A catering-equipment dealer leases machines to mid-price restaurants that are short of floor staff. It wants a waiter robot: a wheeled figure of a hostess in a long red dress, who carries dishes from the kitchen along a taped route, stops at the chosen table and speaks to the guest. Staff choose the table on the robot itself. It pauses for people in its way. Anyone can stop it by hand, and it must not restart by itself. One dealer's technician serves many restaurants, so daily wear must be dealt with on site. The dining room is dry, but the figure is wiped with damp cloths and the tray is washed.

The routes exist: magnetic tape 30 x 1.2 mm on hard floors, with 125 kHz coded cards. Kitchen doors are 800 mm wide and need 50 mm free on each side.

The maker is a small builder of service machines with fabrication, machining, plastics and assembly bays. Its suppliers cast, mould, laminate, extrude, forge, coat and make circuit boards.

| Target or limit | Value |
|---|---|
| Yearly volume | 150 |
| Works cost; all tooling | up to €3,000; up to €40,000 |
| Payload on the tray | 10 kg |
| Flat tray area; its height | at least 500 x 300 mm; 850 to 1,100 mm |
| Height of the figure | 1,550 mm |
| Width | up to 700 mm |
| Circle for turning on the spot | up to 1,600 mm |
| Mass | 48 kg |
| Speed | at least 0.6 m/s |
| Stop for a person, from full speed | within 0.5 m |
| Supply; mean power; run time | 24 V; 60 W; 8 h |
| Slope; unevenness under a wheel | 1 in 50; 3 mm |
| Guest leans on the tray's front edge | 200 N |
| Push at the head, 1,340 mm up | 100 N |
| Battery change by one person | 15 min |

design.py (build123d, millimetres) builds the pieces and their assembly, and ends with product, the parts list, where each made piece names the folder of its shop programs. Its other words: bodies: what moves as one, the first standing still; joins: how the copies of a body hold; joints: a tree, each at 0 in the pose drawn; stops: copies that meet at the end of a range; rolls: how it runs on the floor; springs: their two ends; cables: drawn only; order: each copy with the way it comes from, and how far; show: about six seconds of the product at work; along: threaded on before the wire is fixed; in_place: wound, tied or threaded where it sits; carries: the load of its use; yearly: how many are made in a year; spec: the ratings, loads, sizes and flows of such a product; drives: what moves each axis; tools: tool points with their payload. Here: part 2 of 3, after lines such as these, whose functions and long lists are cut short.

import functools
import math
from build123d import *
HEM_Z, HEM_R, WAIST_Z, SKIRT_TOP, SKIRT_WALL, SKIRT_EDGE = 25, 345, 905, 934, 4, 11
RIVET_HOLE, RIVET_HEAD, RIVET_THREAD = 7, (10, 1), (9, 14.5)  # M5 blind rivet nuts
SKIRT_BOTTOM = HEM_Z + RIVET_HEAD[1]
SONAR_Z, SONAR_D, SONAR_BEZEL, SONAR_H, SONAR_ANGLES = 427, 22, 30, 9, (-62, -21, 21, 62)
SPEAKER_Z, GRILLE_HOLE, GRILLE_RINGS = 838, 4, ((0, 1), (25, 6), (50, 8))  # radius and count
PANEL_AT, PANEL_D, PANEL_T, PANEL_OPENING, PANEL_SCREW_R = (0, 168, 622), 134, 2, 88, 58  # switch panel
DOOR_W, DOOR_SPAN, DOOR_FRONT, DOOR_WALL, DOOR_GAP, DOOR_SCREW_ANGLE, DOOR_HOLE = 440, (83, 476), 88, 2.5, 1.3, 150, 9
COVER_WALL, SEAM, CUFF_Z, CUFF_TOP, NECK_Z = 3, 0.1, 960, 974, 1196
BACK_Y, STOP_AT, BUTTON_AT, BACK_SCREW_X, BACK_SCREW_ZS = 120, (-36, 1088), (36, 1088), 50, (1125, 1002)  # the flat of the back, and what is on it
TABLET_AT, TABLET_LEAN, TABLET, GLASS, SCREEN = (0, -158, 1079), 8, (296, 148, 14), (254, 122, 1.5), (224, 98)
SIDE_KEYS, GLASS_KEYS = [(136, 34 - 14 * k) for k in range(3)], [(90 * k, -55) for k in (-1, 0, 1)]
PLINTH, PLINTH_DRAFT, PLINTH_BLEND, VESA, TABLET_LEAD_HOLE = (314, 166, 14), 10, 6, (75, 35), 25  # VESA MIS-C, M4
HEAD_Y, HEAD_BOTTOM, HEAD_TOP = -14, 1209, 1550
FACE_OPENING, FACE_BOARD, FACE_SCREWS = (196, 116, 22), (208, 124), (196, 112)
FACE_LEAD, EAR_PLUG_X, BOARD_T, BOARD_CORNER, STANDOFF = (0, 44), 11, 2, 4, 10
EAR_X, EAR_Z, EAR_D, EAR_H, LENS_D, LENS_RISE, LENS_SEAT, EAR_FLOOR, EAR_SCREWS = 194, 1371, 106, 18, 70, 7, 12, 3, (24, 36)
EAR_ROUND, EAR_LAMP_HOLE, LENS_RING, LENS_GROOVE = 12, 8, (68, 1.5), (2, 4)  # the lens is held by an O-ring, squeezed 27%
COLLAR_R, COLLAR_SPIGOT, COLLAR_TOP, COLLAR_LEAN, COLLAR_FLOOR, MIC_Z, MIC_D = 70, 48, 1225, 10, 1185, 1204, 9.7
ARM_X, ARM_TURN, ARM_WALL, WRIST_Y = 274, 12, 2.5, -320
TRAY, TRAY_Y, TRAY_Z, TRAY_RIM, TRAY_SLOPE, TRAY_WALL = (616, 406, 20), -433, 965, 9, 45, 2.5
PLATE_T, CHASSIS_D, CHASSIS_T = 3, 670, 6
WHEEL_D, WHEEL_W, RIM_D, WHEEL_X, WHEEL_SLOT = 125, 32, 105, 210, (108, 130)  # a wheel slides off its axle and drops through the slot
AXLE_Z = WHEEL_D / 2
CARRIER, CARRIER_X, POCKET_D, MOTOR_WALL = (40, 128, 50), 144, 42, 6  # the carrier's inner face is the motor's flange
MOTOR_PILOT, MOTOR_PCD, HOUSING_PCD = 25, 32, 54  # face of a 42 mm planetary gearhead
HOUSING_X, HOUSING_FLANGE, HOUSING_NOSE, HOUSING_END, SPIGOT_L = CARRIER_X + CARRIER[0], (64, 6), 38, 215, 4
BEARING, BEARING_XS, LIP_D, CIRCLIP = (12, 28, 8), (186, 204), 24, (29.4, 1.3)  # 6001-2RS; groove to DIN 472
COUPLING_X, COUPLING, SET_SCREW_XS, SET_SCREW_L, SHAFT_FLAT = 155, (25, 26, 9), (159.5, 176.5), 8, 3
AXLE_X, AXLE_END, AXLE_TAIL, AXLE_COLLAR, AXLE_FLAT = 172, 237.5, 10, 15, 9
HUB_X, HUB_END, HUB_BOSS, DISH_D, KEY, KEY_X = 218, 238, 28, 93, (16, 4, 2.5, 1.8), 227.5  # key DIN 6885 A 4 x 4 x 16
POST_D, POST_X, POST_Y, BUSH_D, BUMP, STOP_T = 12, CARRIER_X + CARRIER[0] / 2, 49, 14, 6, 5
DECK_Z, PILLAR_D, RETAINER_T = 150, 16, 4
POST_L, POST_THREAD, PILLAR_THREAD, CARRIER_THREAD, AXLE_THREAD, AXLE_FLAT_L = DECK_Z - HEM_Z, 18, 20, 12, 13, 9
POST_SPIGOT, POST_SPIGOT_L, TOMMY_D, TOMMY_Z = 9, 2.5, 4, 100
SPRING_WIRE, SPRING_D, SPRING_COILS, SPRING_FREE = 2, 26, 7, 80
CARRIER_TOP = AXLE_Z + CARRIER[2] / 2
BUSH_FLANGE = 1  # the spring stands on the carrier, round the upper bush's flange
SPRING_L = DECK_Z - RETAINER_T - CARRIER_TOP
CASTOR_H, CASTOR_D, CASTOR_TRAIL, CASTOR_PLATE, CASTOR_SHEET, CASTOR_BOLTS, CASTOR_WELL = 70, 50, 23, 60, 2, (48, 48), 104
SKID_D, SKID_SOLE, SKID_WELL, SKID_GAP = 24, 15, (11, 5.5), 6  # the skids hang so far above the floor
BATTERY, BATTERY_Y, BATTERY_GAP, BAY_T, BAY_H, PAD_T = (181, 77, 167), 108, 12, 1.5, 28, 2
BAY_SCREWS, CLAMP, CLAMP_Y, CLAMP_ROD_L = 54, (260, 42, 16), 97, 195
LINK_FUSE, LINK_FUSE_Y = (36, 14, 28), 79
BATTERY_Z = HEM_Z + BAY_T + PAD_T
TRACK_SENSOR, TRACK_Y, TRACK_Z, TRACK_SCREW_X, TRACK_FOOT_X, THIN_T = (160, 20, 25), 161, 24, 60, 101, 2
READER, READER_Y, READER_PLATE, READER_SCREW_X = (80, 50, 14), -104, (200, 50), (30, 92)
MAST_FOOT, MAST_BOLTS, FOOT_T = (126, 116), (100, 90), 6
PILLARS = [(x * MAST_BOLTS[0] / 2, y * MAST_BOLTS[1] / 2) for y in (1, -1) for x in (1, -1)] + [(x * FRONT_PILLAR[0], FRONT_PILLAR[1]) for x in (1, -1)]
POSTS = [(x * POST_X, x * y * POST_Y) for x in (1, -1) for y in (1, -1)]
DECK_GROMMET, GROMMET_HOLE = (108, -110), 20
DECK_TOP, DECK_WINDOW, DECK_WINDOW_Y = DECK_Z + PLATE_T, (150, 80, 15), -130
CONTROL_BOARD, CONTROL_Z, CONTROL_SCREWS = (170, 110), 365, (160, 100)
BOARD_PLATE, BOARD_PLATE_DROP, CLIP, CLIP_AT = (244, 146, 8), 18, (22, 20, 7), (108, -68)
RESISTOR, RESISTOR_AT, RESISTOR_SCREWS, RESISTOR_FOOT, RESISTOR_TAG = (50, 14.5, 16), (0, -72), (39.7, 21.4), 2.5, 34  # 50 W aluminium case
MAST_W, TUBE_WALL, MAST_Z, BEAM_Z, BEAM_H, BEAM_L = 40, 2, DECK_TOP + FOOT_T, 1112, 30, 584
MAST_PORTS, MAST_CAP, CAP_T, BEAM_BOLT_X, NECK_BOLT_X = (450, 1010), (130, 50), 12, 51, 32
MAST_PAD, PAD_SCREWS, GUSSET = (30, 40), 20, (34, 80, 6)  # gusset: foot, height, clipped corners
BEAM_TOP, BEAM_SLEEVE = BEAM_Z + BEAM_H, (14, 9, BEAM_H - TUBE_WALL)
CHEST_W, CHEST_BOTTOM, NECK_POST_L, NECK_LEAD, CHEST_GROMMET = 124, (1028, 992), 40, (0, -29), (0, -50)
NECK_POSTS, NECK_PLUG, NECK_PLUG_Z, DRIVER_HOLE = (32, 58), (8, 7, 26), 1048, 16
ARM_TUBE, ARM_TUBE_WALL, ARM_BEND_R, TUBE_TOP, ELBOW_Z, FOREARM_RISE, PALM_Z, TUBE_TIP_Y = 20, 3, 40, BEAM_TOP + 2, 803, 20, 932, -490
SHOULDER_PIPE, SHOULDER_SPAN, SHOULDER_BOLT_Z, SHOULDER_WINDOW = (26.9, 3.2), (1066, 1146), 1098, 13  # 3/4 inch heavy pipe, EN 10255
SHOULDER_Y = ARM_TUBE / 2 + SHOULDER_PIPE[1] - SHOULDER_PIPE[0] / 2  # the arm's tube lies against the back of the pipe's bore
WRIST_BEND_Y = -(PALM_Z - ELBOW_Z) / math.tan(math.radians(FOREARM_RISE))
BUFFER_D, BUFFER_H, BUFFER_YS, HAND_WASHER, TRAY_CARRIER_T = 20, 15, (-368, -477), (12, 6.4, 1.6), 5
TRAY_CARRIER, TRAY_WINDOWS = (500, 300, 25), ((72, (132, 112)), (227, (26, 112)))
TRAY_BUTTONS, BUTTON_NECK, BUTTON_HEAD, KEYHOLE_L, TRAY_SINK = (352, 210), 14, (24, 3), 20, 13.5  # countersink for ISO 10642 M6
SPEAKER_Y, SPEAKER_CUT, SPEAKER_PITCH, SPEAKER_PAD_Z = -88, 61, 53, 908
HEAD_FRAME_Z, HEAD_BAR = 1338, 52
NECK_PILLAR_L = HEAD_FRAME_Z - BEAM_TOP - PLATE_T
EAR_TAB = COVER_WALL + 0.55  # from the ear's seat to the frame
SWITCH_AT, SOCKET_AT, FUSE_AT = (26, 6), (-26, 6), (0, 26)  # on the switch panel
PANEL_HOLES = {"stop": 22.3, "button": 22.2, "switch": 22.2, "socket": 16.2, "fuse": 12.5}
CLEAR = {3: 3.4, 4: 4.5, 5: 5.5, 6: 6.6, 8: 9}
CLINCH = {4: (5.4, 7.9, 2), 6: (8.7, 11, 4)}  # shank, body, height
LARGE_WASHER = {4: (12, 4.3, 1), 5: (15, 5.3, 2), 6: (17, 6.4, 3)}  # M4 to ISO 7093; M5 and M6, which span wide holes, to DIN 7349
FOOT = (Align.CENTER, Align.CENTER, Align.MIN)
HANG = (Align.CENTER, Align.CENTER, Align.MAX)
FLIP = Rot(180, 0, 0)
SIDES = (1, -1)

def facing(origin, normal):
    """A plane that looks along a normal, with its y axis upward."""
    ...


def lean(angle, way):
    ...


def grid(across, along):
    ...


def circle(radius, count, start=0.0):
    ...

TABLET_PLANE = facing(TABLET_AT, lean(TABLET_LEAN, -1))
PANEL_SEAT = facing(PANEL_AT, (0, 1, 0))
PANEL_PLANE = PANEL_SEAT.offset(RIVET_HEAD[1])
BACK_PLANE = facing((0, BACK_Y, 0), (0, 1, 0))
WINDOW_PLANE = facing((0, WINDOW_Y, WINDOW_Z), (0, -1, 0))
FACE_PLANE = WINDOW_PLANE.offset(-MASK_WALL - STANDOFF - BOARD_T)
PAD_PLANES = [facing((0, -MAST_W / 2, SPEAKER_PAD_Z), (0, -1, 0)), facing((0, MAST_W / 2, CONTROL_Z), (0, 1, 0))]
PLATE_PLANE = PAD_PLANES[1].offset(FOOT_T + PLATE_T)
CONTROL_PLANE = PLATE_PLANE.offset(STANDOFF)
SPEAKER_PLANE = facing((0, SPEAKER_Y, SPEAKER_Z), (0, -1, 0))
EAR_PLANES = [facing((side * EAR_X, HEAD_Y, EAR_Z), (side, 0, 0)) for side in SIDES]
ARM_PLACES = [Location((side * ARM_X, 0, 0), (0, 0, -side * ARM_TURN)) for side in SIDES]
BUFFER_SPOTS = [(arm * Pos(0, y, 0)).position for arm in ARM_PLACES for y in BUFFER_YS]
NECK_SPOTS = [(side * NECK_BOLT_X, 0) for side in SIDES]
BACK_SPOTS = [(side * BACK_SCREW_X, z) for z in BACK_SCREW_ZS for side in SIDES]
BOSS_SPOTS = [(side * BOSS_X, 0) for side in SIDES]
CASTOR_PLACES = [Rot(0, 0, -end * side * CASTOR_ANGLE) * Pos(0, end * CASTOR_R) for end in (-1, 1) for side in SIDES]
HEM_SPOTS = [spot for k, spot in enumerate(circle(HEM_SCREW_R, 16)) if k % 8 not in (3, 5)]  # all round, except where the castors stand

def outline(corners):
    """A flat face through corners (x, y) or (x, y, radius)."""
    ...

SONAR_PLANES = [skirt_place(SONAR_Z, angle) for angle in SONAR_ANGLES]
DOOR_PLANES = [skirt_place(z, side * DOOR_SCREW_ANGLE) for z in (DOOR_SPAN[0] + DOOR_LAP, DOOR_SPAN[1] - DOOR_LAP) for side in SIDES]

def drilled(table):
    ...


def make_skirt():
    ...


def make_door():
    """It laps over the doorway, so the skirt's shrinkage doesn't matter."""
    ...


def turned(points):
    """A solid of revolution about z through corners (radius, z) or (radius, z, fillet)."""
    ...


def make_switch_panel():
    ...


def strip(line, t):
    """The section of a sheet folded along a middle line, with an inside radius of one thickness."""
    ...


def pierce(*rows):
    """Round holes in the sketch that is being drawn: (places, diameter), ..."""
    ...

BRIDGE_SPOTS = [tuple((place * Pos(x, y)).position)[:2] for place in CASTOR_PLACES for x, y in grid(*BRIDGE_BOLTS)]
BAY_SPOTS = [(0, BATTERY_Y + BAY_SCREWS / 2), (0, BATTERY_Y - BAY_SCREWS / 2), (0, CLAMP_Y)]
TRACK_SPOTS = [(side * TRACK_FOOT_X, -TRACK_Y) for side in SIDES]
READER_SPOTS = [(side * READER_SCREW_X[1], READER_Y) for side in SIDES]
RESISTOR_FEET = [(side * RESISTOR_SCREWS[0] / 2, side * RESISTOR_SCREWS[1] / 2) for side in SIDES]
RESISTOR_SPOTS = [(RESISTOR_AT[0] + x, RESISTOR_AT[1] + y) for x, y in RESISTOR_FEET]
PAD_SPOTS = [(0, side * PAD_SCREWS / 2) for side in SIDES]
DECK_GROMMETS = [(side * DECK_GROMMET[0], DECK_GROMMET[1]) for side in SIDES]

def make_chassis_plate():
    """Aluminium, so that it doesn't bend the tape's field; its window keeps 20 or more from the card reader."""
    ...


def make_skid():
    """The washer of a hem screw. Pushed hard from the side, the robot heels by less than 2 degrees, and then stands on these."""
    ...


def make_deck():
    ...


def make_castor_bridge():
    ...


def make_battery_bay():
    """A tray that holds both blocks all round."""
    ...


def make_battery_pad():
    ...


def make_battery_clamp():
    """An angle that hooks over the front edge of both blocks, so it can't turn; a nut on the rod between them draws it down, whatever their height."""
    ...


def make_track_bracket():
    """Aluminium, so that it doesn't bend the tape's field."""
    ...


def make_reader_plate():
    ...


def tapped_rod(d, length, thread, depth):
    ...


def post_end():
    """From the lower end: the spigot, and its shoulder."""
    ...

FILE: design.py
TOMMY_HOLES = [(Plane.YZ.offset(POST_D / 2), [(0, TOMMY_Z)], TOMMY_D, POST_D + 2)]


def make_post():
    """Its spigots stand in holes of chassis and deck that are reamed in one jig. A pin through the cross hole, which the retainer covers later, holds it while it is screwed down."""
    end = [(0, POST_THREAD - POST_SPIGOT_L), (3, POST_THREAD - POST_SPIGOT_L), (3, -POST_SPIGOT_L), *post_end()]
    with BuildPart() as post:
        add(turned(end + [(r, POST_L - z) for r, z in end[::-1]]))
        add(drilled(TOMMY_HOLES), mode=Mode.SUBTRACT)
    return post.part


def make_pillar():
    return tapped_rod(PILLAR_D, POST_L, 8, PILLAR_THREAD)


RETAINER_L = SPRING_L + RETAINER_T - BUSH_FLANGE - BUMP
RETAINER = [(POST_D / 2 + 0.1, 0), (14.5, 0), (15, -0.5), (15, -RETAINER_T), (10, -RETAINER_T), (10, 1 - RETAINER_L), (9, -RETAINER_L), (POST_D / 2 + 0.1, -RETAINER_L)]


def make_spring_retainer():
    """Its flange is the spring's upper seat; its sleeve guides the spring and stops the carrier."""
    return turned(RETAINER)


def ring(outside, inside, height):
    with BuildPart() as piece:
        Cylinder(outside / 2, height, align=FOOT)
        Hole(inside / 2)
    return piece.part


def make_spring():
    return ring(SPRING_D, SPRING_D - 2 * SPRING_WIRE, SPRING_L)


def make_drop_stop():
    return ring(26, POST_D + 0.2, STOP_T)


def make_wheel_carrier():
    """Built along the axle, z, from the motor's flange; x is up."""
    thick, length, height = CARRIER
    with BuildPart() as carrier:
        Box(height, length, thick, align=FOOT)
        Hole(MOTOR_PILOT / 2 + 0.05)
        with PolarLocations(MOTOR_PCD / 2, 4, 45):
            Hole(CLEAR[4] / 2)
        with Locations((0, 0, thick)):
            CounterSinkHole(POCKET_D / 2, POCKET_D / 2 + 0.4, thick - MOTOR_WALL, 90)
            with PolarLocations(HOUSING_PCD / 2, 4, 45):
                Hole(2, CARRIER_THREAD)
        with Locations(Plane.YZ.offset(height / 2)):
            with Locations((POST_Y, POST_X - CARRIER_X), (-POST_Y, POST_X - CARRIER_X)):
                CounterSinkHole(BUSH_D / 2, BUSH_D / 2 + 0.4, height, 90)
            with Locations(*[(0, x - CARRIER_X) for x in SET_SCREW_XS]):  # for the key of the coupling's screws
                Hole(2.75, height / 2)
    return carrier.part


def housing_profile():
    flange, nose, spigot, bore = HOUSING_FLANGE[0] / 2, HOUSING_NOSE / 2, POCKET_D / 2 - 0.02, BEARING[1] / 2
    end, seat, groove = HOUSING_END - HOUSING_X, BEARING_XS[1] + BEARING[2] - HOUSING_X, BEARING_XS[0] - HOUSING_X
    outside = [(spigot - 0.5, -SPIGOT_L), (spigot, 0.5 - SPIGOT_L), (spigot, 0), (flange, 0), (flange, HOUSING_FLANGE[1]), (nose, HOUSING_FLANGE[1]), (nose, end - 1), (nose - 1, end)]
    inside = [(LIP_D / 2, end), (LIP_D / 2, seat), (bore, seat), (bore, groove), (CIRCLIP[0] / 2, groove), (CIRCLIP[0] / 2, groove - CIRCLIP[1]), (bore, groove - CIRCLIP[1]),
              (bore, 0.5 - SPIGOT_L), (bore + 0.5, -SPIGOT_L)]
    return outside, inside


def make_bearing_housing():
    outside, inside = housing_profile()
    with BuildPart() as housing:
        add(turned(outside + inside))
        with PolarLocations(HOUSING_PCD / 2, 4, 45):
            Hole(CLEAR[4] / 2)
    return housing.part


def axle_profile():
    """From the coupling's end: tail, bearing seat (k6), collar, bearing seat, hub seat."""
    tail, seat, collar, hub = AXLE_TAIL / 2 - 0.01, BEARING[0] / 2 + 0.004, AXLE_COLLAR / 2, BEARING[0] / 2 - 0.015
    inner, outer, end = BEARING_XS[0] - AXLE_X, BEARING_XS[1] - AXLE_X, AXLE_END - AXLE_X
    return [(tail - 0.5, 0), (tail, 0.5), (tail, inner - 2), (seat - 0.5, inner - 2), (seat, inner - 1), (seat, inner + BEARING[2]), (collar, inner + BEARING[2]), (collar, outer),
            (seat, outer), (seat, outer + BEARING[2]), (hub, outer + BEARING[2] + 0.5), (hub, end - 0.5), (hub - 0.5, end)]


def make_axle():
    end = AXLE_END - AXLE_X
    with BuildPart() as axle:
        add(turned([(0, 0), *axle_profile(), (2, end), (2, end - AXLE_THREAD), (0, end - AXLE_THREAD)]))
        with BuildSketch(Plane.YZ.offset(BEARING[0] / 2 - KEY[2])):
            with Locations((0, KEY_X - AXLE_X)):
                SlotOverall(KEY[0], KEY[1], rotation=90)
        extrude(amount=5, mode=Mode.SUBTRACT)
        with Locations((AXLE_FLAT, 0, 0)):  # for the set screw
            Box(AXLE_TAIL, AXLE_TAIL, 2 * AXLE_FLAT_L, mode=Mode.SUBTRACT)
    return axle.part


SPACER = (16, BEARING[0] + 0.1, HUB_X - BEARING_XS[1] - BEARING[2])
BEARING_SPACER = (BEARING[1] - 0.2, LIP_D, BEARING_XS[1] - BEARING_XS[0] - BEARING[2])


def make_bearing_spacer():
    return ring(*BEARING_SPACER)


def make_axle_spacer():
    return ring(*SPACER)


def hub_profile():
    rim, web, end = RIM_D / 2, HUB_X - WHEEL_X + WHEEL_W / 2, HUB_END - WHEEL_X + WHEEL_W / 2
    outside = [(rim - 0.5, 0), (rim, 0.5), (rim, WHEEL_W - 1), (rim - 1, WHEEL_W), (HUB_BOSS / 2, WHEEL_W), (HUB_BOSS / 2, end - 1), (HUB_BOSS / 2 - 1, end)]
    inside = [(BEARING[0] / 2, end), (BEARING[0] / 2, web), (DISH_D / 2, web), (DISH_D / 2, 0.5), (DISH_D / 2 + 0.5, 0)]
    return outside, inside


def make_wheel_hub():
    """Dished, so that the tread runs over the outer bearing."""
    outside, inside = hub_profile()
    with BuildPart() as hub:
        add(turned(outside + inside))
        with Locations(((BEARING[0] / 2 + KEY[3]) / 2, 0, 0)):
            Box(BEARING[0] / 2 + KEY[3], KEY[1], 100, mode=Mode.SUBTRACT)
    return hub.part


def box_tube(w, h, length):
    with BuildPart() as tube:
        with BuildSketch():
            RectangleRounded(w, h, 2 * TUBE_WALL)
            RectangleRounded(w - 2 * TUBE_WALL, h - 2 * TUBE_WALL, TUBE_WALL, mode=Mode.SUBTRACT)
        extrude(amount=length)
    return tube.part


MAST_L = BEAM_Z - CAP_T - MAST_Z
MAST_FRONT, MAST_BACK = facing((0, -MAST_W / 2, -MAST_Z), (0, -1, 0)), facing((0, MAST_W / 2, -MAST_Z), (0, 1, 0))
MAST_HOLES = [(MAST_BACK, [(0, z) for z in MAST_PORTS], GROMMET_HOLE, 9), (MAST_FRONT, [(0, MAST_PORTS[1])], GROMMET_HOLE, 9)]


def make_mast():
    with BuildPart() as mast:
        add(box_tube(MAST_W, MAST_W, MAST_L))
        add(drilled(MAST_HOLES), mode=Mode.SUBTRACT)
    return mast.part


def flange(size, t, *rows):
    with BuildPart() as plate:
        with BuildSketch():
            RectangleRounded(*size, 6)
            add(pierce(*rows), mode=Mode.SUBTRACT)
        extrude(amount=t)
    return plate.part


BEAM_SPOTS = [(side * BEAM_BOLT_X, 0) for side in SIDES]


def make_mast_foot():
    return flange(MAST_FOOT, FOOT_T, (grid(*MAST_BOLTS), CLEAR[8]))


def make_mast_gusset():
    foot, height, clip = GUSSET
    with BuildPart() as gusset:
        with BuildSketch():
            add(outline([(0, clip), (clip, 0), (foot, 0), (foot, clip), (clip, height), (0, height)]))
        extrude(amount=PLATE_T)
    return gusset.part


def make_mast_cap():
    return flange(MAST_CAP, CAP_T, (BEAM_SPOTS, 8), (NECK_SPOTS, CLEAR[8]))


def make_mast_pad():
    """Welded on, because the mast's wall is too thin for a thread."""
    return flange(MAST_PAD, FOOT_T, (PAD_SPOTS, 4))


def make_board_plate():
    with BuildPart() as plate:
        with BuildSketch():
            with Locations((0, -BOARD_PLATE_DROP)):
                RectangleRounded(*BOARD_PLATE)
            with GridLocations(CONTROL_SCREWS[0] / 2 + 10, 0, 2, 1):
                RectangleRounded(44, 70, 10, mode=Mode.SUBTRACT)
            add(pierce((PAD_SPOTS, CLEAR[4]), (grid(*CONTROL_SCREWS) + RESISTOR_SPOTS, CLEAR[3])), mode=Mode.SUBTRACT)
        extrude(amount=-PLATE_T)
    return plate.part


ARM_SPOTS = [(side * ARM_X, 0) for side in SIDES]
SHOULDER_SPOTS = [(side * ARM_X, SHOULDER_Y) for side in SIDES]
BEAM_HOLES = [(Plane.XY.offset(BEAM_H / 2), SHOULDER_SPOTS, SHOULDER_PIPE[0] + 0.1, 40), (Plane.XY.offset(BEAM_H / 2), BEAM_SPOTS + NECK_SPOTS, CLEAR[8], 35),
              (Plane.XY.offset(BEAM_H / 2), BEAM_SPOTS + NECK_SPOTS, BEAM_SLEEVE[0] + 0.5, 9), (Plane.XZ.offset(MAST_W / 2), BOSS_SPOTS, CLEAR[6], 44)]


def make_shoulder_beam():
    with BuildPart() as beam:
        add(Plane.YZ.offset(-BEAM_L / 2) * box_tube(MAST_W, BEAM_H, BEAM_L))
        add(drilled(BEAM_HOLES), mode=Mode.SUBTRACT)
    return beam.part


def make_beam_sleeve():
    """It keeps the bolt from crushing the beam."""
    return ring(*BEAM_SLEEVE)


SHOULDER_PLANE = facing((0, 0, SHOULDER_BOLT_Z), (0, -1, 0))
SHOULDER_HOLES = [(SHOULDER_PLANE.offset(SHOULDER_PIPE[0] / 2), [(0, 0)], d, depth) for d, depth in ((CLEAR[6], 30), (SHOULDER_WINDOW, 12))]


def make_shoulder_sleeve():
    """Welded through the beam, and then drilled to size. The bolt's head passes through its front wall and bears on the arm's tube, which it clamps against the back wall over the whole length."""
    with BuildPart() as sleeve:
        with BuildSketch(Plane.XY.offset(SHOULDER_SPAN[0])):
            Circle(SHOULDER_PIPE[0] / 2)
            Circle(SHOULDER_PIPE[0] / 2 - SHOULDER_PIPE[1], mode=Mode.SUBTRACT)
        extrude(amount=SHOULDER_SPAN[1] - SHOULDER_SPAN[0])
        add(drilled(SHOULDER_HOLES), mode=Mode.SUBTRACT)
    return sleeve.part


def arm_tube_holes(side):
    """The shoulder bolt lies square to the beam, and so sets the arm's turn."""
    ahead = Vector(0, -1, 0).rotate(Axis.Z, side * ARM_TURN)
    return [(facing(ahead * (ARM_TUBE / 2) + Vector(0, 0, SHOULDER_BOLT_Z), ahead), [(0, 0)], 6.2, 24), (Plane.XY.offset(PALM_Z + ARM_TUBE / 2), [(0, y) for y in BUFFER_YS], CLEAR[6], 24)]


def arm_tube(side):
    with BuildPart() as tube:
        with BuildLine(Plane.YZ):
            FilletPolyline((0, TUBE_TOP), (0, ELBOW_Z), (WRIST_BEND_Y, PALM_Z), (TUBE_TIP_Y, PALM_Z), radius=ARM_BEND_R)
        with BuildSketch(Plane.XY.offset(TUBE_TOP)):
            Circle(ARM_TUBE / 2)
            Circle(ARM_TUBE / 2 - ARM_TUBE_WALL, mode=Mode.SUBTRACT)
        sweep()
        add(drilled(arm_tube_holes(side)), mode=Mode.SUBTRACT)
    return tube.part


def make_left_arm_tube():
    return arm_tube(1)


def make_right_arm_tube():
    return arm_tube(-1)


TABLET_BACK = TABLET_PLANE.offset(-TABLET[2] - COVER_WALL - PLATE_T)
BACK_INSIDE = BACK_PLANE.offset(-COVER_WALL - PLATE_T)
DRIVER_SPOTS = [tuple(BACK_INSIDE.to_local_coords(BACK_INSIDE.intersect(Axis(TABLET_BACK.from_local_coords(spot), TABLET_BACK.z_dir))))[:2] for spot in grid(*VESA)]


def make_chest_bracket():
    """It lies across the shoulder beam: its front leg holds tablet and chest, its back leg the back and both buttons, and its top the collar.
    A long driver reaches the tablet's screws straight through the back leg."""
    middle, top, back = TABLET_BACK.offset(PLATE_T / 2).origin, BEAM_TOP + PLATE_T / 2, BACK_INSIDE.origin.Y + PLATE_T / 2
    front = [(middle.Y + (z - middle.Z) * math.tan(math.radians(TABLET_LEAN)), z) for z in (CHEST_BOTTOM[0], top)]
    with BuildPart() as bracket:
        with BuildSketch(Plane.YZ):
            add(strip([*front, (back, top), (back, CHEST_BOTTOM[1])], PLATE_T))
        extrude(amount=CHEST_W / 2, both=True)
        lid = Plane.XY.offset(BEAM_TOP)
        add(drilled([(TABLET_BACK, grid(*VESA), CLEAR[4], 5), (TABLET_BACK, [(0, 0)], TABLET_LEAD_HOLE, 5), (BACK_INSIDE, BACK_SPOTS, CLINCH[4][0], 5),
                     (BACK_INSIDE, [STOP_AT], PANEL_HOLES["stop"], 5), (BACK_INSIDE, [BUTTON_AT], PANEL_HOLES["button"], 5), (BACK_INSIDE, DRIVER_SPOTS, DRIVER_HOLE, 5),
                     (lid, BEAM_SPOTS + NECK_SPOTS, CLEAR[8], 5), (lid, grid(*NECK_POSTS), CLEAR[4], 5), (lid, [CHEST_GROMMET], GROMMET_HOLE, 5)]), mode=Mode.SUBTRACT)
    return bracket.part


SPEAKER_SPOTS = grid(SPEAKER_PITCH, SPEAKER_PITCH)
MAST_FACE = PAD_PLANES[0].offset(FOOT_T + PLATE_T)


def make_speaker_bracket():
    back, front, shelf = MAST_FACE.origin.Y + PLATE_T / 2, SPEAKER_Y + PLATE_T / 2, SPEAKER_Z + 45
    with BuildPart() as bracket:
        with BuildSketch(Plane.YZ):
            add(strip([(back, SPEAKER_PAD_Z + MAST_PAD[1] / 2), (back, shelf), (front, shelf), (front, SPEAKER_Z - 38)], PLATE_T))
        extrude(amount=38, both=True)
        add(drilled([(SPEAKER_PLANE, [(0, 0)], SPEAKER_CUT, 4), (SPEAKER_PLANE, SPEAKER_SPOTS, 3, 4), (MAST_FACE, PAD_SPOTS, CLEAR[4], 4)]), mode=Mode.SUBTRACT)
    return bracket.part


def make_neck_pillar():
    return tapped_rod(PILLAR_D, NECK_PILLAR_L, 8, PILLAR_THREAD)


def make_head_frame():
    """A bar from ear to ear on the neck's pillars; the ears' screws draw both halves of the helmet onto its tabs, which also hold the ear lamps."""
    tab, middle, top = EAR_X - EAR_TAB - PLATE_T / 2, HEAD_FRAME_Z + PLATE_T / 2, EAR_Z + HEAD_BAR / 2
    with BuildPart() as frame:
        with BuildSketch(Plane.XZ.offset(-HEAD_Y)):
            add(strip([(-tab, top), (-tab, middle), (tab, middle), (tab, top)], PLATE_T))
        extrude(amount=HEAD_BAR / 2, both=True)
        add(drilled([(Plane.XY.offset(HEAD_FRAME_Z), NECK_SPOTS, CLEAR[8], 4), *((plane, grid(*EAR_SCREWS), CLINCH[4][0], 8) for plane in EAR_PLANES),
                     *((plane, [(0, 0)], 5.1, 8) for plane in EAR_PLANES)]), mode=Mode.SUBTRACT)
    return frame.part


TRAY_SCREW_SPOTS = [(p.X, p.Y - TRAY_Y) for p in BUFFER_SPOTS]


def make_tray_carrier():
    """Pushed toward the chest by the length of the keyholes, the tray lifts off to be washed."""
    with BuildPart() as carrier:
        with BuildSketch():
            RectangleRounded(*TRAY_CARRIER)
            for x, size in TRAY_WINDOWS:
                with GridLocations(2 * x, size[1] + 26, 2, 2):
                    RectangleRounded(*size, 12, mode=Mode.SUBTRACT)
            with Locations(*[(x, y + KEYHOLE_L / 2) for x, y in grid(*TRAY_BUTTONS)]):
                SlotCenterToCenter(KEYHOLE_L, BUTTON_NECK + 1.5, rotation=90, mode=Mode.SUBTRACT)
            add(pierce(([(x, y + KEYHOLE_L) for x, y in grid(*TRAY_BUTTONS)], BUTTON_HEAD[0] + 2)), mode=Mode.SUBTRACT)
        extrude(amount=-TRAY_CARRIER_T)
        with Locations(*TRAY_SCREW_SPOTS):
            CounterSinkHole(CLEAR[6] / 2, TRAY_SINK / 2, counter_sink_angle=90)
    return carrier.part


BUTTON_GRIP = TRAY_CARRIER_T + 0.3
TRAY_BUTTON = [(BUTTON_NECK / 2, 0), (BUTTON_NECK / 2, -BUTTON_GRIP), (BUTTON_HEAD[0] / 2 - 2, -BUTTON_GRIP), (BUTTON_HEAD[0] / 2, -BUTTON_GRIP - 1), (BUTTON_HEAD[0] / 2, -BUTTON_GRIP - BUTTON_HEAD[1])]


def make_tray_button():
    """Cemented under the tray; its head, which has a lead-in, keeps the tray from tipping."""
    return turned([(0, 0), *TRAY_BUTTON, (0, TRAY_BUTTON[-1][1])])


def board(size, *rows):
    with BuildPart() as piece:
        with BuildSketch():
            RectangleRounded(*size, BOARD_CORNER)
            add(pierce(*rows), mode=Mode.SUBTRACT)
        extrude(amount=BOARD_T)
    return piece.part


def make_control_board():
    return board(CONTROL_BOARD, (grid(*CONTROL_SCREWS), 3.2))


def make_face_board():
    return board(FACE_BOARD, (grid(*FACE_SCREWS), 3.2))


# ---------------------------------------------------------------- bought parts
HEADS = {"ISO4762": {4: (7, 4, 3), 6: (10, 6, 5), 8: (13, 8, 6)}, "ISO7380": {3: (5.7, 1.65, 2), 4: (7.6, 2.2, 2.5), 5: (9.5, 2.75, 3), 6: (10.5, 3.3, 4), 8: (14, 4.4, 5)}}
NUTS = {"ISO4032 M4": (4, 7, 3.2), "ISO10511 M3": (3, 5.5, 2.4, 1.6), "ISO7040 M6": (6, 10, 5.2, 1.8)}


def hexagon(flats, z0, z1):
    with BuildPart() as piece:
        with BuildSketch(Plane.XY.offset(z0)):
            RegularPolygon(flats / 2, 6, major_radius=False)
        extrude(amount=z1 - z0)
    return piece.part


@functools.cache
def screw(name):
    standard, size = name.split(" M")
    d, length = map(int, size.split("x"))
    head, height, key = HEADS[standard][d]
    crown = [(head / 2, height - d / 10), (head / 2 - d / 10, height)] if standard == "ISO4762" else [(head / 2, 0.15 * height), (0.4 * head, 0.65 * height), (0.22 * head + 0.1, height)]
    with BuildPart() as piece:
        add(turned([(0, -length), (d / 2 - 0.4, -length), (d / 2, 0.4 - length), (d / 2, 0), (head / 2, 0), *crown, (0, height)]))
        add(hexagon(key, 0.45 * height, height), mode=Mode.SUBTRACT)
    return piece.part


def nut(d, flats, height, nylon=0.0):
    with BuildPart() as piece:
        add(hexagon(flats, 0, height))
        if nylon:
            with Locations((0, 0, height)):
                Cone(0.47 * flats, 0.4 * flats, nylon, align=FOOT)
        Hole(d / 2)
    return piece.part


def clinch_nut(d):
    shank, body, height = CLINCH[d]
    return turned([(d / 2, -0.9), (shank / 2, -0.9), (shank / 2, 0), (body / 2, 0), (body / 2, height), (d / 2, height)])


def make_rivet_nut():
    """Set, it bulges behind the wall, which isn't drawn"""
    (head, height), (neck, length) = RIVET_HEAD, RIVET_THREAD
    return turned([(2.8, height), (2.8, -neck), (2.5, -neck), (2.5, -length), (RIVET_HOLE / 2, -length), (RIVET_HOLE / 2, 0), (head / 2, 0), (head / 2, height)])


def grommet(panel):
    return turned([(7.5, 2), (7.5, -panel - 2), (10, -panel - 2), (11.2, -panel - 0.5), (11.2, -panel), (10, -panel), (10, 0), (12.5, 0), (12.5, 2, 0.8)])


def make_set_screw():
    with BuildPart() as piece:
        add(turned([(0, 0), (0, -SET_SCREW_L), (1.5, -SET_SCREW_L), (2, 0.5 - SET_SCREW_L), (2, 0)]))
        add(hexagon(2, -2, 0), mode=Mode.SUBTRACT)
    return piece.part


def make_neck_post():
    with BuildPart() as post:
        add(hexagon(7, 0, NECK_POST_L))
        Cylinder(2, NECK_POST_L + 8, align=FOOT)
        Cylinder(2, 10, align=FOOT, mode=Mode.SUBTRACT)
    return post.part


def make_bush():
    return turned([(POST_D / 2 + 0.03, BUSH_FLANGE), (POST_D / 2 + 0.03, -14), (BUSH_D / 2 - 0.4, -14), (BUSH_D / 2 + 0.025, -13.2), (BUSH_D / 2 + 0.025, 0), (10, 0), (10, BUSH_FLANGE)])


def make_circlip():
    with BuildPart() as clip:
        with BuildSketch():
            Circle(CIRCLIP[0] / 2)
            with Locations((0, -0.6)):
                Circle(CIRCLIP[0] / 2 - 2.3, mode=Mode.SUBTRACT)
            with Locations(*[(side * 4.8, -11.2) for side in SIDES]):
                Circle(2.3)
                Circle(1, mode=Mode.SUBTRACT)
            Rectangle(5.4, 20, align=(Align.CENTER, Align.MAX), mode=Mode.SUBTRACT)
        extrude(amount=1.2)
    return clip.part


def make_key():
    with BuildPart() as key:
        with BuildSketch():
            SlotOverall(*KEY[:2])
        extrude(amount=KEY[1])
    return key.part


def make_tyre():
    return turned([(RIM_D / 2 + 0.05, 0), (WHEEL_D / 2, 0, 5), (WHEEL_D / 2, WHEEL_W, 5), (RIM_D / 2 + 0.05, WHEEL_W)])


def make_coupling():
    d, length, hub = COUPLING
    with BuildPart() as coupling:
        add(turned([(4.01, 0), (d / 2, 0), (d / 2, hub), (d / 2 - 0.5, hub), (d / 2 - 0.5, length - hub), (d / 2, length - hub), (d / 2, length),
                    (AXLE_TAIL / 2, length), (AXLE_TAIL / 2, length / 2), (4.01, length / 2)]))
        with Locations(Plane.YZ.offset(d / 2)):
            with Locations(*[(0, x - COUPLING_X) for x in SET_SCREW_XS]):
                Hole(2, d / 2)
    return coupling.part


GEARHEAD_L, MOTOR_L, ENCODER_L, MOTOR_PLUG_Y = 50, 67, 14, -8.4


def make_gearhead():
    with BuildPart() as box:
        add(turned([(0, -GEARHEAD_L), (21, -GEARHEAD_L), (21, -9.5), (20.6, -9.5), (20.6, -9), (21, -9), (21, -0.4), (20.6, 0), (MOTOR_PILOT / 2, 0), (MOTOR_PILOT / 2, 2.5), (4.1, 2.5), (4.1, -8), (0, -8)]))
        with PolarLocations(MOTOR_PCD / 2, 4, 45):
            Hole(2, 8)
    return box.part


def make_motor():
    end = -GEARHEAD_L - MOTOR_L
    with BuildPart() as motor:
        add(turned([(0, -GEARHEAD_L), (20.9, -GEARHEAD_L), (20.9, end, 1.2), (18.8, end), (18.8, end - ENCODER_L), (0, end - ENCODER_L)]))
        with Locations((0, MOTOR_PLUG_Y, end - ENCODER_L - 2)):  # six-way plug of motor and encoder
            Box(15, 5, 5)
            with Locations((0, 0, -1)):
                Box(13, 3.6, 4, mode=Mode.SUBTRACT)
    return motor.part


def make_motor_shaft():
    with BuildPart() as shaft:
        add(turned([(0, -8), (4, -8), (4, 21.6), (3.6, 22), (0, 22)]))
        with Locations((SHAFT_FLAT + 4, 0, 14)):
            Box(8, 8, 16, mode=Mode.SUBTRACT)
    return shaft.part


CASTOR_AXLE = Location((0, CASTOR_TRAIL, CASTOR_D / 2 - CASTOR_H), (0, 90, 0))


def make_castor_plate():
    with BuildPart() as plate:
        with BuildSketch():
            RectangleRounded(CASTOR_PLATE, CASTOR_PLATE, 5)
            add(pierce((grid(*CASTOR_BOLTS), 6.2)), mode=Mode.SUBTRACT)
        extrude(amount=-CASTOR_SHEET)
        add(turned([(0, -CASTOR_SHEET), (14.4, -CASTOR_SHEET), (18.4, -5.9), (4, -5.9), (4, -12.2), (5.8, -12.2), (3.6, -14), (0, -14)]))  # ball race and king pin
    return plate.part


def make_castor_fork():
    top, leg, axle = -10, 13.5, CASTOR_AXLE.position.Z
    with BuildPart() as fork:
        with BuildSketch(Plane.XZ):
            add(strip([(-leg, axle - 9), (-leg, top - CASTOR_SHEET / 2), (leg, top - CASTOR_SHEET / 2), (leg, axle - 9)], CASTOR_SHEET))
        extrude(amount=60, both=True)
        with BuildSketch(Plane.YZ):
            add(outline([(-20, top), (-20, top - 8), (CASTOR_TRAIL - 3, axle - 8, 7), (CASTOR_TRAIL + 10, axle - 8, 7), (20, top)]))
        extrude(amount=30, both=True, mode=Mode.INTERSECT)
        add(turned([(0, top), (20, top), (18.4, top + 4), (0, top + 4)]))
        Cylinder(4.1, 30, mode=Mode.SUBTRACT)
        with Locations(CASTOR_AXLE):
            Cylinder(3, 39)
            add([hexagon(10, 14.5, 18.5), hexagon(10, -18.5, -14.5)])
    return fork.part


def make_castor_wheel():
    half = [(3.1, 12.3), (7.4, 12.3), (7.4, 4), (16.5, 4), (16.5, 9.4), (19, 9.4), (19, 10), (CASTOR_D / 2, 10, 3)]
    return turned(half + [(r, -z, *edge) for r, z, *edge in half[::-1]])


BATTERY_POLES, POLE_H = [(side * 76, 26) for side in SIDES], 2  # plus, minus
WIRE, LUG_T, LUG_L, LUG_AXIS = 3.5, 0.8, 16, 2.6
SOCKET_PINS = circle(3.8, 3, 90)


def make_battery():
    with BuildPart() as battery:
        Box(*BATTERY, align=FOOT)
        fillet(battery.edges(), 3)
        with Locations(*[(x, y, BATTERY[2]) for x, y in BATTERY_POLES]):
            Cylinder(7, POLE_H, align=FOOT)
            Hole(2.5, 8)
    return battery.part


def make_pole_cover():
    """It grips the pole's collar, and covers screw and lug."""
    with BuildPart() as cover:
        Cylinder(8.5, 9.5, align=FOOT)
        Box(LUG_L + 3, 9.5, 9.5, align=(Align.MIN, Align.CENTER, Align.MIN))
        fillet(cover.faces().sort_by(Axis.Z)[-1].edges(), 1.5)
        Cylinder(6.9, 8, align=FOOT, mode=Mode.SUBTRACT)
        Box(LUG_L + 3, 6.5, 8, align=(Align.MIN, Align.CENTER, Align.MIN), mode=Mode.SUBTRACT)
    return cover.part


def housing(size):
    with BuildPart() as body:
        Box(*size, align=FOOT)
        fillet(body.edges().filter_by(Axis.Z), 1)
    return body.part


def make_brake_resistor():
    with BuildPart() as resistor:
        with BuildSketch():
            with Locations(*RESISTOR_FEET):
                Rectangle(RESISTOR[0] - RESISTOR_SCREWS[0], 8)
                Circle(1.6, mode=Mode.SUBTRACT)
        extrude(amount=RESISTOR_FOOT)
        Box(*RESISTOR, align=FOOT)
        with Locations((0, 0, RESISTOR[2] / 2)):
            Cylinder(1.5, 2 * RESISTOR_TAG + 4, rotation=(0, 90, 0))
    return resistor.part


def tapped_block(size, spots, at):
    with BuildPart() as block:
        Box(*size, align=FOOT)
        fillet(block.edges().filter_by(Axis.Z), 2)
        with Locations(*[(x, y, at) for x, y in spots]):
            Hole(2, 8)
    return block.part


TRACK_TAPS, READER_TAPS = [(side * TRACK_SCREW_X, 0) for side in SIDES], [(side * READER_SCREW_X[0], 0) for side in SIDES]


def make_sonar():
    return turned([(0, SONAR_H - 1), (7.5, SONAR_H - 1), (7.5, SONAR_H), (SONAR_BEZEL / 2 - 2, SONAR_H, 3), (SONAR_BEZEL / 2, 2.5, 1), (SONAR_BEZEL / 2, 0.9), (SONAR_D / 2 - 0.1, 0.9), (SONAR_D / 2 - 0.1, -17), (9, -19), (0, -19)])


def make_tablet():
    with BuildPart() as tablet:
        with BuildSketch():
            RectangleRounded(*TABLET[:2], 5)
        extrude(amount=-TABLET[2])
        chamfer(tablet.faces().sort_by(Axis.Z)[-1].edges(), 1)
        with Locations(*SIDE_KEYS):
            Box(10, 4, 0.8, mode=Mode.SUBTRACT)
        with BuildSketch():  # the glass lies a step behind the frame
            RectangleRounded(*GLASS[:2], 4)
        extrude(amount=-GLASS[2], mode=Mode.SUBTRACT)
        with Locations((0, 0, -GLASS[2])):
            Box(*SCREEN, 2, mode=Mode.SUBTRACT)
            with Locations(*GLASS_KEYS):
                Cylinder(2.5, 0.8, mode=Mode.SUBTRACT)
        with Locations((0, 0, -TABLET[2])):
            Box(16, 7, 8, mode=Mode.SUBTRACT)  # socket
            with GridLocations(*VESA, 2, 2):
                Hole(2, 7)
    return tablet.part


def make_screen():
    with BuildPart() as screen:
        Box(SCREEN[0] - 0.1, SCREEN[1] - 0.1, 1, align=HANG)
    return screen.part


def make_speaker():
    with BuildPart() as speaker:
        with BuildSketch():
            RectangleRounded(66, 66, 9)
            Circle(29, mode=Mode.SUBTRACT)
            add(pierce((SPEAKER_SPOTS, 3.6)), mode=Mode.SUBTRACT)
        extrude(amount=0.8)
        add(turned([(0, -9), (6, -10), (9.6, -14), (24, 0), (26.5, 2.4), (29, 0.8), (29.9, 0.8), (29.9, 0), (25.5, -19), (21.5, -19), (21.5, -22), (22.5, -22), (22.5, -30), (21.5, -30), (21.5, -33), (0, -33)]))
    return speaker.part


def make_lamp():
    """A 5 mm LED, its leads cut off where they enter the board."""
    return turned([(0, 0), (2.9, 0), (2.9, 1), (2.5, 1), (2.5, 8.6, 2.45), (0, 8.6)])


def make_microphone():
    return turned([(0, -0.2), (MIC_D / 2, -0.2), (MIC_D / 2, -4.7), (0, -4.7)])


def make_stop_body():
    with BuildPart() as body:
        add(turned([(0, 4), (9.2, 4), (9.2, 11), (14.75, 11, 1.2), (14.75, 0), (11, 0), (11, -13), (0, -13)]))
    return body.part


def make_stop_head():
    return turned([(0, 10.2), (9, 10.2), (9, 20), (20, 20, 1.5), (20, 39, 9.5), (0, 39)])


def make_stop_contacts():
    with BuildPart() as contacts:
        with Locations((0, 0, -13)):
            Box(29.5, 29.5, 6, align=HANG)
            with GridLocations(0, 10, 1, 2):
                Box(38, 9.7, 34, align=HANG)
    return contacts.part


def panel_part(head, height, barrel, depth, well):
    """A round part for a panel hole: head, barrel, a well in its face, and two tabs behind."""
    with BuildPart() as body:
        add(turned([(0, height - well[1]), (well[0] / 2, height - well[1]), (well[0] / 2, height), (head / 2, height, 0.8), (head / 2, 0), (barrel / 2, 0), (barrel / 2, -depth), (0, -depth)]))
        with Locations((0, 3.5, -depth), (0, -3.5, -depth)):
            Box(4.8, 0.8, 7, align=HANG)
    return body.part

def make_rocker():
    with BuildPart() as rocker:
        Sphere(9.4)
        split(bisect_by=Plane((0, 0, 3.5), z_dir=lean(80, 1)), keep=Keep.BOTTOM)
        Cylinder(1.5, 20.6, rotation=(0, 90, 0))
    return rocker.part


def make_switch_body():
    with BuildPart() as body:
        add(panel_part(26, 2.2, 22, 17, (19.2, 12)))
        Cylinder(1.55, 20.8, rotation=(0, 90, 0), mode=Mode.SUBTRACT)
    return body.part


def make_button_body():
    return panel_part(25, 2.2, 22, 30, (17.1, 6))


def make_button():
    return turned([(0, -0.8), (8.5, -0.8), (8.5, 2.5, 0.5), (0, 2.5)])


def make_charging_socket():
    """Its contacts are live, so they are sockets, sunk in the insulator."""
    with BuildPart() as socket:
        add(turned([(0, 10), (6.6, 10), (6.6, 11.5), (8, 11.5), (8, 0), (9.5, 0), (9.5, -2.5), (8, -2.5), (8, -7.5), (0, -7.5)]))
        with Locations(*[(x, y, -12) for x, y in SOCKET_PINS]):
            Cylinder(1, 6, align=FOOT)
        with Locations(*[(x, y, 10) for x, y in SOCKET_PINS]):
            Hole(1.3, 9)
    return socket.part


def make_fuse_holder():
    return panel_part(16, 10, 12, 30, (8, 1))


def make_buffer_plate():
    return turned([(3, 0), (BUFFER_D / 2, 0), (BUFFER_D / 2, 2), (4.5, 2), (4.5, 7), (0, 7), (0, 6.6), (3, 6.6)])


def make_buffer():
    half = [(0, 7), (4.5, 7), (4.5, 2), (BUFFER_D / 2, 2)]
    return turned(half + [(r, BUFFER_H - z) for r, z in half[::-1]])


def make_tray_screw():
    with BuildPart() as piece:
        add(turned([(0, 0), (0, -10), (2.4, -10), (3, -9.4), (3, -3.72), (6.72, 0)]))
        add(hexagon(4, -2.5, 0), mode=Mode.SUBTRACT)
    return piece.part


def make_clamp_rod():
    with BuildPart() as rod:
        Cylinder(3, CLAMP_ROD_L, align=HANG)
    return rod.part


def make_lens_ring():
    with BuildPart() as ring:
        Torus(sum(LENS_RING) / 2, LENS_RING[1] / 2)
    return ring.part


def make_cable_clip():
    with BuildPart() as clip:
        Box(*CLIP, align=FOOT)
        with Locations((0, 0, CLIP[2] / 2)):
            Box(CLIP[0] - 3, CLIP[1], CLIP[2] - 2.4, mode=Mode.SUBTRACT)
    return clip.part


def make_lug():
    """A crimped ring terminal; its barrel points along x."""
    with BuildPart() as lug:
        with BuildSketch():
            Circle(5)
            Rectangle(10, 4.5, align=(Align.MIN, Align.CENTER))
            Circle(2.65, mode=Mode.SUBTRACT)
        extrude(amount=LUG_T)
        with BuildSketch(Plane.YZ.offset(8)):
            with Locations((0, LUG_AXIS)):
                Circle(LUG_AXIS + 0.1)
                Circle(WIRE / 2, mode=Mode.SUBTRACT)
        extrude(amount=LUG_L - 8)
    return lug.part


# ---------------------------------------------------------------- places
def on(plane, spots=((0, 0),), z=0.0):
    """Places at spots on a plane, or z before it."""
    return [plane.location * Pos(x, y, z) for x, y in spots]


def behind(plane, spots=((0, 0),), z=0.0):
    """The same places, turned over."""
    return [place * FLIP for place in on(plane, spots, z)]


def each(places, *within):
    return [place * inner for place in places for inner in within]


def drive(x=0.0, y=0.0, z=0.0):
    """An upright place in the left drive unit and the same in the right one, which is the left one turned about."""
    return [Rot(0, 0, turn) * Pos(x, y, z) for turn in (0, 180)]


def axial(*xs, spots=((0, 0),)):
    """Places along both axles, looking outward."""
    return each(drive(), *[place for x in xs for place in on(Plane((x, 0, AXLE_Z), (0, 0, 1), (1, 0, 0)), spots)])


FLOOR, UNDERSIDE, CLAMP_TOP = Plane.XY, HEM_Z - CHASSIS_T, BATTERY_Z + BATTERY[2] + THIN_T
CASTORS = [tuple(place.position)[:2] for place in CASTOR_PLACES]
RIBS = [Rot(0, 0, turn) * Plane.XZ.location for turn in (0, 180)]
BATTERIES = [(side * (BATTERY[0] + BATTERY_GAP) / 2, BATTERY_Y) for side in SIDES]
POLES, POLE_Z = [(x + u, y + v) for x, y in BATTERIES for u, v in BATTERY_POLES], BATTERY_Z + BATTERY[2] + POLE_H
LUG_TURNS = (180, 0, 180, 0)
LUGS = [place * Rot(0, 0, turn) for place, turn in zip(on(FLOOR, POLES, POLE_Z), LUG_TURNS)]
PANEL_SPOTS = circle(PANEL_SCREW_R, 4, 45)
DOOR_PLACES = [plane.location for plane in DOOR_PLANES]
EARS = [plane.location for plane in EAR_PLANES]
BUFFERS = [(p.X, p.Y) for p in BUFFER_SPOTS]
# Every screw of the frame and the running gear is set with medium thread locker, or has a nut with a nylon insert; those of the covers go in dry.
SCREWS = {
    "Hem screw": "ISO7380 M5x30", "Door screw": "ISO7380 M5x20", "Bridge screw": "ISO7380 M6x14", "Bay screw": "ISO7380 M6x12", "Castor bolt": "ISO7380 M6x14",
    "Track sensor screw": "ISO7380 M4x8", "Track bracket screw": "ISO7380 M3x8", "Reader screw": "ISO7380 M4x8", "Reader plate screw": "ISO7380 M3x8",
    "Lower post screw": "ISO7380 M6x20", "Upper post screw": "ISO7380 M6x16", "Lower pillar screw": "ISO7380 M8x20", "Upper pillar screw": "ISO7380 M8x20",
    "Motor screw": "ISO4762 M4x12", "Housing screw": "ISO4762 M4x16", "Wheel screw": "ISO7380 M4x12", "Pole screw": "ISO7380 M5x8",
    "Standoff screw": "ISO7380 M3x6", "Board screw": "ISO7380 M3x6", "Mast bolt": "ISO4762 M8x25", "Pad screw": "ISO7380 M4x8",
    "Speaker screw": "ISO7380 M3x4", "Panel screw": "ISO7380 M5x20", "Beam bolt": "ISO4762 M8x45", "Shoulder bolt": "ISO4762 M6x35",
    "Hand screw": "ISO7380 M6x30", "Neck screw": "ISO7380 M4x10", "Neck bolt": "ISO4762 M8x60", "Head screw": "ISO7380 M8x20",
    "Ear screw": "ISO7380 M4x12", "Tablet screw": "ISO7380 M4x12", "Back screw": "ISO7380 M4x10", "Boss screw": "ISO4762 M6x65", "Resistor screw": "ISO7380 M3x12"}


def copies(piece, places):
    return [place * piece for place in places]


def screws(name, places):
    return copies(screw(SCREWS[name]), places)


if __name__ == "__main__":
    assembly = Compound(children=[
        Pos(0, 0, HEM_Z) * make_chassis_plate(),  # Chassis plate-1
        *copies(clinch_nut(6), behind(FLOOR, BRIDGE_SPOTS + BAY_SPOTS, UNDERSIDE)),  # Chassis nut
        *copies(make_castor_bridge(), each(CASTOR_PLACES, Pos(0, 0, HEM_Z))),  # Castor bridge
        *screws("Bridge screw", on(FLOOR, BRIDGE_SPOTS, HEM_Z + PLATE_T)),  # Bridge screw
        *copies(make_castor_plate(), each(CASTOR_PLACES, Pos(0, 0, CASTOR_H))),  # Castor plate
        *copies(make_castor_fork(), on(FLOOR, CASTORS, CASTOR_H)),  # Castor fork
        *copies(make_castor_wheel(), each(on(FLOOR, CASTORS, CASTOR_H), CASTOR_AXLE)),  # Castor wheel
        *screws("Castor bolt", each(CASTOR_PLACES, *on(FLOOR, grid(*CASTOR_BOLTS), CASTOR_H + PLATE_T))),  # Castor bolt
        *copies(nut(*NUTS["ISO7040 M6"]), each(CASTOR_PLACES, *behind(FLOOR, grid(*CASTOR_BOLTS), CASTOR_H - CASTOR_SHEET))),  # Castor nut
        Pos(0, -TRACK_Y, HEM_Z) * make_track_bracket(),  # Track bracket-1
        Pos(0, -TRACK_Y, TRACK_Z) * tapped_block(TRACK_SENSOR, TRACK_TAPS, TRACK_SENSOR[2]),  # Track sensor-1
        *screws("Track sensor screw", each([Pos(0, -TRACK_Y, TRACK_Z)], *on(FLOOR, TRACK_TAPS, TRACK_SENSOR[2] + THIN_T))),  # Track sensor screw
        *screws("Track bracket screw", on(FLOOR, TRACK_SPOTS, HEM_Z + THIN_T)),  # Track bracket screw
        Pos(0, READER_Y, UNDERSIDE) * make_reader_plate(),  # Reader plate-1
        Pos(0, READER_Y, UNDERSIDE) * tapped_block(READER, READER_TAPS, 0),  # Card reader-1
        *screws("Reader screw", each([Pos(0, READER_Y)], *behind(FLOOR, READER_TAPS, UNDERSIDE - PLATE_T))),  # Reader screw
        *screws("Reader plate screw", behind(FLOOR, READER_SPOTS, UNDERSIDE - PLATE_T)),  # Reader plate screw
        Pos(0, BATTERY_Y, HEM_Z) * make_battery_bay(),  # Battery bay-1
        *screws("Bay screw", on(FLOOR, BAY_SPOTS[:2], HEM_Z + BAY_T)),  # Bay screw
        *copies(make_battery_pad(), on(FLOOR, BATTERIES, HEM_Z + BAY_T)),  # Battery pad
        *copies(make_battery(), on(FLOOR, BATTERIES, BATTERY_Z)),  # Battery
        Pos(0, CLAMP_Y, BATTERY_Z + BATTERY[2]) * make_battery_clamp(),  # Battery clamp-1
        Pos(0, CLAMP_Y, UNDERSIDE - CLINCH[6][2] + CLAMP_ROD_L) * make_clamp_rod(),  # Clamp rod-1
        Pos(0, CLAMP_Y, CLAMP_TOP) * nut(*NUTS["ISO7040 M6"]),  # Clamp nut-1
        Pos(0, LINK_FUSE_Y, CLAMP_TOP) * housing(LINK_FUSE),  # Link fuse-1
        *copies(make_lug(), LUGS),  # Lug
        *screws("Pole screw", on(FLOOR, POLES, POLE_Z + LUG_T)),  # Pole screw
        *copies(make_pole_cover(), each(LUGS, Pos(0, 0, -POLE_H))),  # Pole cover
        *copies(make_post(), on(FLOOR, POSTS, HEM_Z)),  # Post
        *copies(ring(*LARGE_WASHER[6]), behind(FLOOR, POSTS, UNDERSIDE) + on(FLOOR, POSTS, DECK_TOP)),  # Post washer
        *screws("Lower post screw", behind(FLOOR, POSTS, UNDERSIDE - LARGE_WASHER[6][2])),  # Lower post screw
        *screws("Upper post screw", on(FLOOR, POSTS, DECK_TOP + LARGE_WASHER[6][2])),  # Upper post screw
        *copies(make_drop_stop(), on(FLOOR, POSTS, HEM_Z)),  # Drop stop
        *copies(make_spring(), on(FLOOR, POSTS, CARRIER_TOP)),  # Spring
        *copies(make_spring_retainer(), on(FLOOR, POSTS, DECK_Z)),  # Spring retainer
        *copies(make_wheel_carrier(), axial(CARRIER_X)),  # Wheel carrier
        *copies(make_bush(), on(FLOOR, POSTS, CARRIER_TOP)),  # Upper bush
        *copies(make_bush(), behind(FLOOR, POSTS, CARRIER_TOP - CARRIER[2])),  # Lower bush
        *copies(make_gearhead(), axial(CARRIER_X)),  # Gearhead
        *copies(make_motor(), axial(CARRIER_X)),  # Motor
        *copies(make_motor_shaft(), axial(CARRIER_X)),  # Motor shaft
        *screws("Motor screw", axial(CARRIER_X + MOTOR_WALL, spots=circle(MOTOR_PCD / 2, 4, 45))),  # Motor screw
        *copies(make_coupling(), axial(COUPLING_X)),  # Coupling
        *copies(make_set_screw(), each(drive(z=AXLE_Z), Pos(SET_SCREW_XS[0], 0, SHAFT_FLAT + SET_SCREW_L), Pos(SET_SCREW_XS[1], 0, AXLE_FLAT - AXLE_TAIL / 2 + SET_SCREW_L))),  # Set screw
        *copies(make_bearing_housing(), axial(HOUSING_X)),  # Bearing housing
        *screws("Housing screw", axial(HOUSING_X + HOUSING_FLANGE[1], spots=circle(HOUSING_PCD / 2, 4, 45))),  # Housing screw
        *copies(ring(BEARING[1], 17.3, BEARING[2]), axial(*BEARING_XS)),  # Bearing outer ring
        *copies(ring(17.1, BEARING[0], BEARING[2]), axial(*BEARING_XS)),  # Bearing inner ring
        *copies(make_bearing_spacer(), axial(BEARING_XS[0] + BEARING[2])),  # Bearing spacer
        *copies(make_circlip(), axial(BEARING_XS[0] - 1.2)),  # Circlip
        *copies(make_axle(), axial(AXLE_X)),  # Axle
        *copies(make_axle_spacer(), axial(HUB_X - SPACER[2])),  # Axle spacer
        *copies(make_key(), drive(KEY_X, 0, AXLE_Z + BEARING[0] / 2 - KEY[2])),  # Key
        *copies(make_wheel_hub(), axial(WHEEL_X - WHEEL_W / 2)),  # Wheel hub
        *copies(make_tyre(), axial(WHEEL_X - WHEEL_W / 2)),  # Tyre
        *copies(ring(16, 4.3, 1.2), axial(HUB_END)),  # Wheel washer
        *screws("Wheel screw", axial(HUB_END + 1.2)),  # Wheel screw
        *copies(make_pillar(), on(FLOOR, PILLARS, HEM_Z)),  # Pillar
        *screws("Lower pillar screw", behind(FLOOR, PILLARS, UNDERSIDE)),  # Lower pillar screw
        *screws("Upper pillar screw", on(FLOOR, PILLARS[4:], DECK_TOP)),  # Upper pillar screw
        Pos(0, 0, DECK_Z) * make_deck(),  # Deck-1
        *copies(grommet(PLATE_T), on(FLOOR, DECK_GROMMETS, DECK_TOP) + on(FLOOR, [CHEST_GROMMET], BEAM_TOP + PLATE_T)),  # Plate grommet
        PLATE_PLANE.location * make_board_plate(),  # Board plate-1
        *copies(make_cable_clip(), on(PLATE_PLANE, [(side * CLIP_AT[0], CLIP_AT[1]) for side in SIDES])),  # Cable clip
        *copies(make_brake_resistor(), on(PLATE_PLANE, [RESISTOR_AT])),  # Brake resistor
        *screws("Resistor screw", on(PLATE_PLANE, RESISTOR_SPOTS, RESISTOR_FOOT)),  # Resistor screw
        *copies(nut(*NUTS["ISO10511 M3"]), behind(PLATE_PLANE, RESISTOR_SPOTS, -PLATE_T)),  # Resistor nut
        CONTROL_PLANE.location * make_control_board(),  # Control board-1
        *copies(nut(3, 5.5, STANDOFF), on(PLATE_PLANE, grid(*CONTROL_SCREWS)) + on(FACE_PLANE, grid(*FACE_SCREWS), BOARD_T)),  # Standoff
        *screws("Standoff screw", behind(PLATE_PLANE, grid(*CONTROL_SCREWS), -PLATE_T) + on(WINDOW_PLANE, grid(*FACE_SCREWS))),  # Standoff screw
        *screws("Board screw", on(CONTROL_PLANE, grid(*CONTROL_SCREWS), BOARD_T) + behind(FACE_PLANE, grid(*FACE_SCREWS))),  # Board screw
        Pos(0, 0, DECK_TOP) * make_mast_foot(),  # Mast foot-1
        Pos(0, 0, MAST_Z) * make_mast(),  # Mast-1
        Pos(0, 0, BEAM_Z - CAP_T) * make_mast_cap(),  # Mast cap-1
        *copies(make_mast_gusset(), [Rot(0, 0, 90 * k) * Pos(MAST_W / 2, PLATE_T / 2, MAST_Z) * Rot(90, 0, 0) for k in range(4)]),  # Mast gusset
        *copies(make_mast_pad(), [plane.location for plane in PAD_PLANES]),  # Mast pad
        *screws("Mast bolt", on(FLOOR, PILLARS[:4], MAST_Z)),  # Mast bolt
        *copies(grommet(TUBE_WALL), each([Pos(0, 0, MAST_Z)], *on(*MAST_HOLES[0][:2]), *on(*MAST_HOLES[1][:2]))),  # Mast grommet
        make_speaker_bracket(),  # Speaker bracket-1
        *screws("Pad screw", on(MAST_FACE, PAD_SPOTS) + on(PLATE_PLANE, PAD_SPOTS)),  # Pad screw
        SPEAKER_PLANE.location * make_speaker(),  # Loudspeaker-1
        *screws("Speaker screw", on(SPEAKER_PLANE, SPEAKER_SPOTS, 0.8)),  # Speaker screw
        make_skirt(),  # Skirt-1
        *copies(make_rivet_nut(), behind(FLOOR, HEM_SPOTS, SKIRT_BOTTOM)),  # Hem insert
        *copies(make_skid(), on(FLOOR, HEM_SPOTS, SKID_GAP)),  # Skid
        *screws("Hem screw", behind(FLOOR, HEM_SPOTS, SKID_GAP + SKID_WELL[1])),  # Hem screw
        *copies(make_sonar(), [plane.location for plane in SONAR_PLANES]),  # Ultrasonic head
        make_door(),  # Door-1
        *copies(make_rivet_nut(), DOOR_PLACES),  # Door insert
        *copies(ring(*LARGE_WASHER[5]), each(DOOR_PLACES, Pos(0, 0, DOOR_GAP + DOOR_WALL))),  # Door washer
        *screws("Door screw", each(DOOR_PLACES, Pos(0, 0, DOOR_GAP + DOOR_WALL + LARGE_WASHER[5][2]))),  # Door screw
        PANEL_PLANE.location * make_switch_panel(),  # Switch panel-1
        *copies(make_rivet_nut(), on(PANEL_SEAT, PANEL_SPOTS)),  # Panel insert
        *screws("Panel screw", on(PANEL_PLANE, PANEL_SPOTS, PANEL_T)),  # Panel screw
        *copies(make_switch_body(), on(PANEL_PLANE, [SWITCH_AT], PANEL_T)),  # Main switch
        *copies(make_rocker(), on(PANEL_PLANE, [SWITCH_AT], PANEL_T)),  # Main switch rocker
        *copies(nut(22, 25, 3), behind(PANEL_PLANE, [SWITCH_AT])),  # Main switch nut
        *copies(make_charging_socket(), on(PANEL_PLANE, [SOCKET_AT])),  # Charging socket
        *copies(nut(16, 18, 2), on(PANEL_PLANE, [SOCKET_AT], PANEL_T)),  # Charging socket nut
        *copies(make_fuse_holder(), on(PANEL_PLANE, [FUSE_AT], PANEL_T)),  # Fuse holder
        *copies(nut(12, 14, 2), behind(PANEL_PLANE, [FUSE_AT])),  # Fuse holder nut
        Pos(0, 0, BEAM_Z + BEAM_H / 2) * make_shoulder_beam(),  # Shoulder beam-1
        *copies(make_shoulder_sleeve(), on(FLOOR, SHOULDER_SPOTS)),  # Shoulder sleeve
        *copies(make_beam_sleeve(), on(FLOOR, BEAM_SPOTS + NECK_SPOTS, BEAM_Z + TUBE_WALL)),  # Beam sleeve
        make_chest_bracket(),  # Chest bracket-1
        *copies(clinch_nut(4), behind(BACK_INSIDE, BACK_SPOTS)),  # Back nut
        *screws("Beam bolt", on(FLOOR, BEAM_SPOTS, BEAM_TOP + PLATE_T)),  # Beam bolt
        ARM_PLACES[0] * make_left_arm_tube(),  # Left arm tube-1
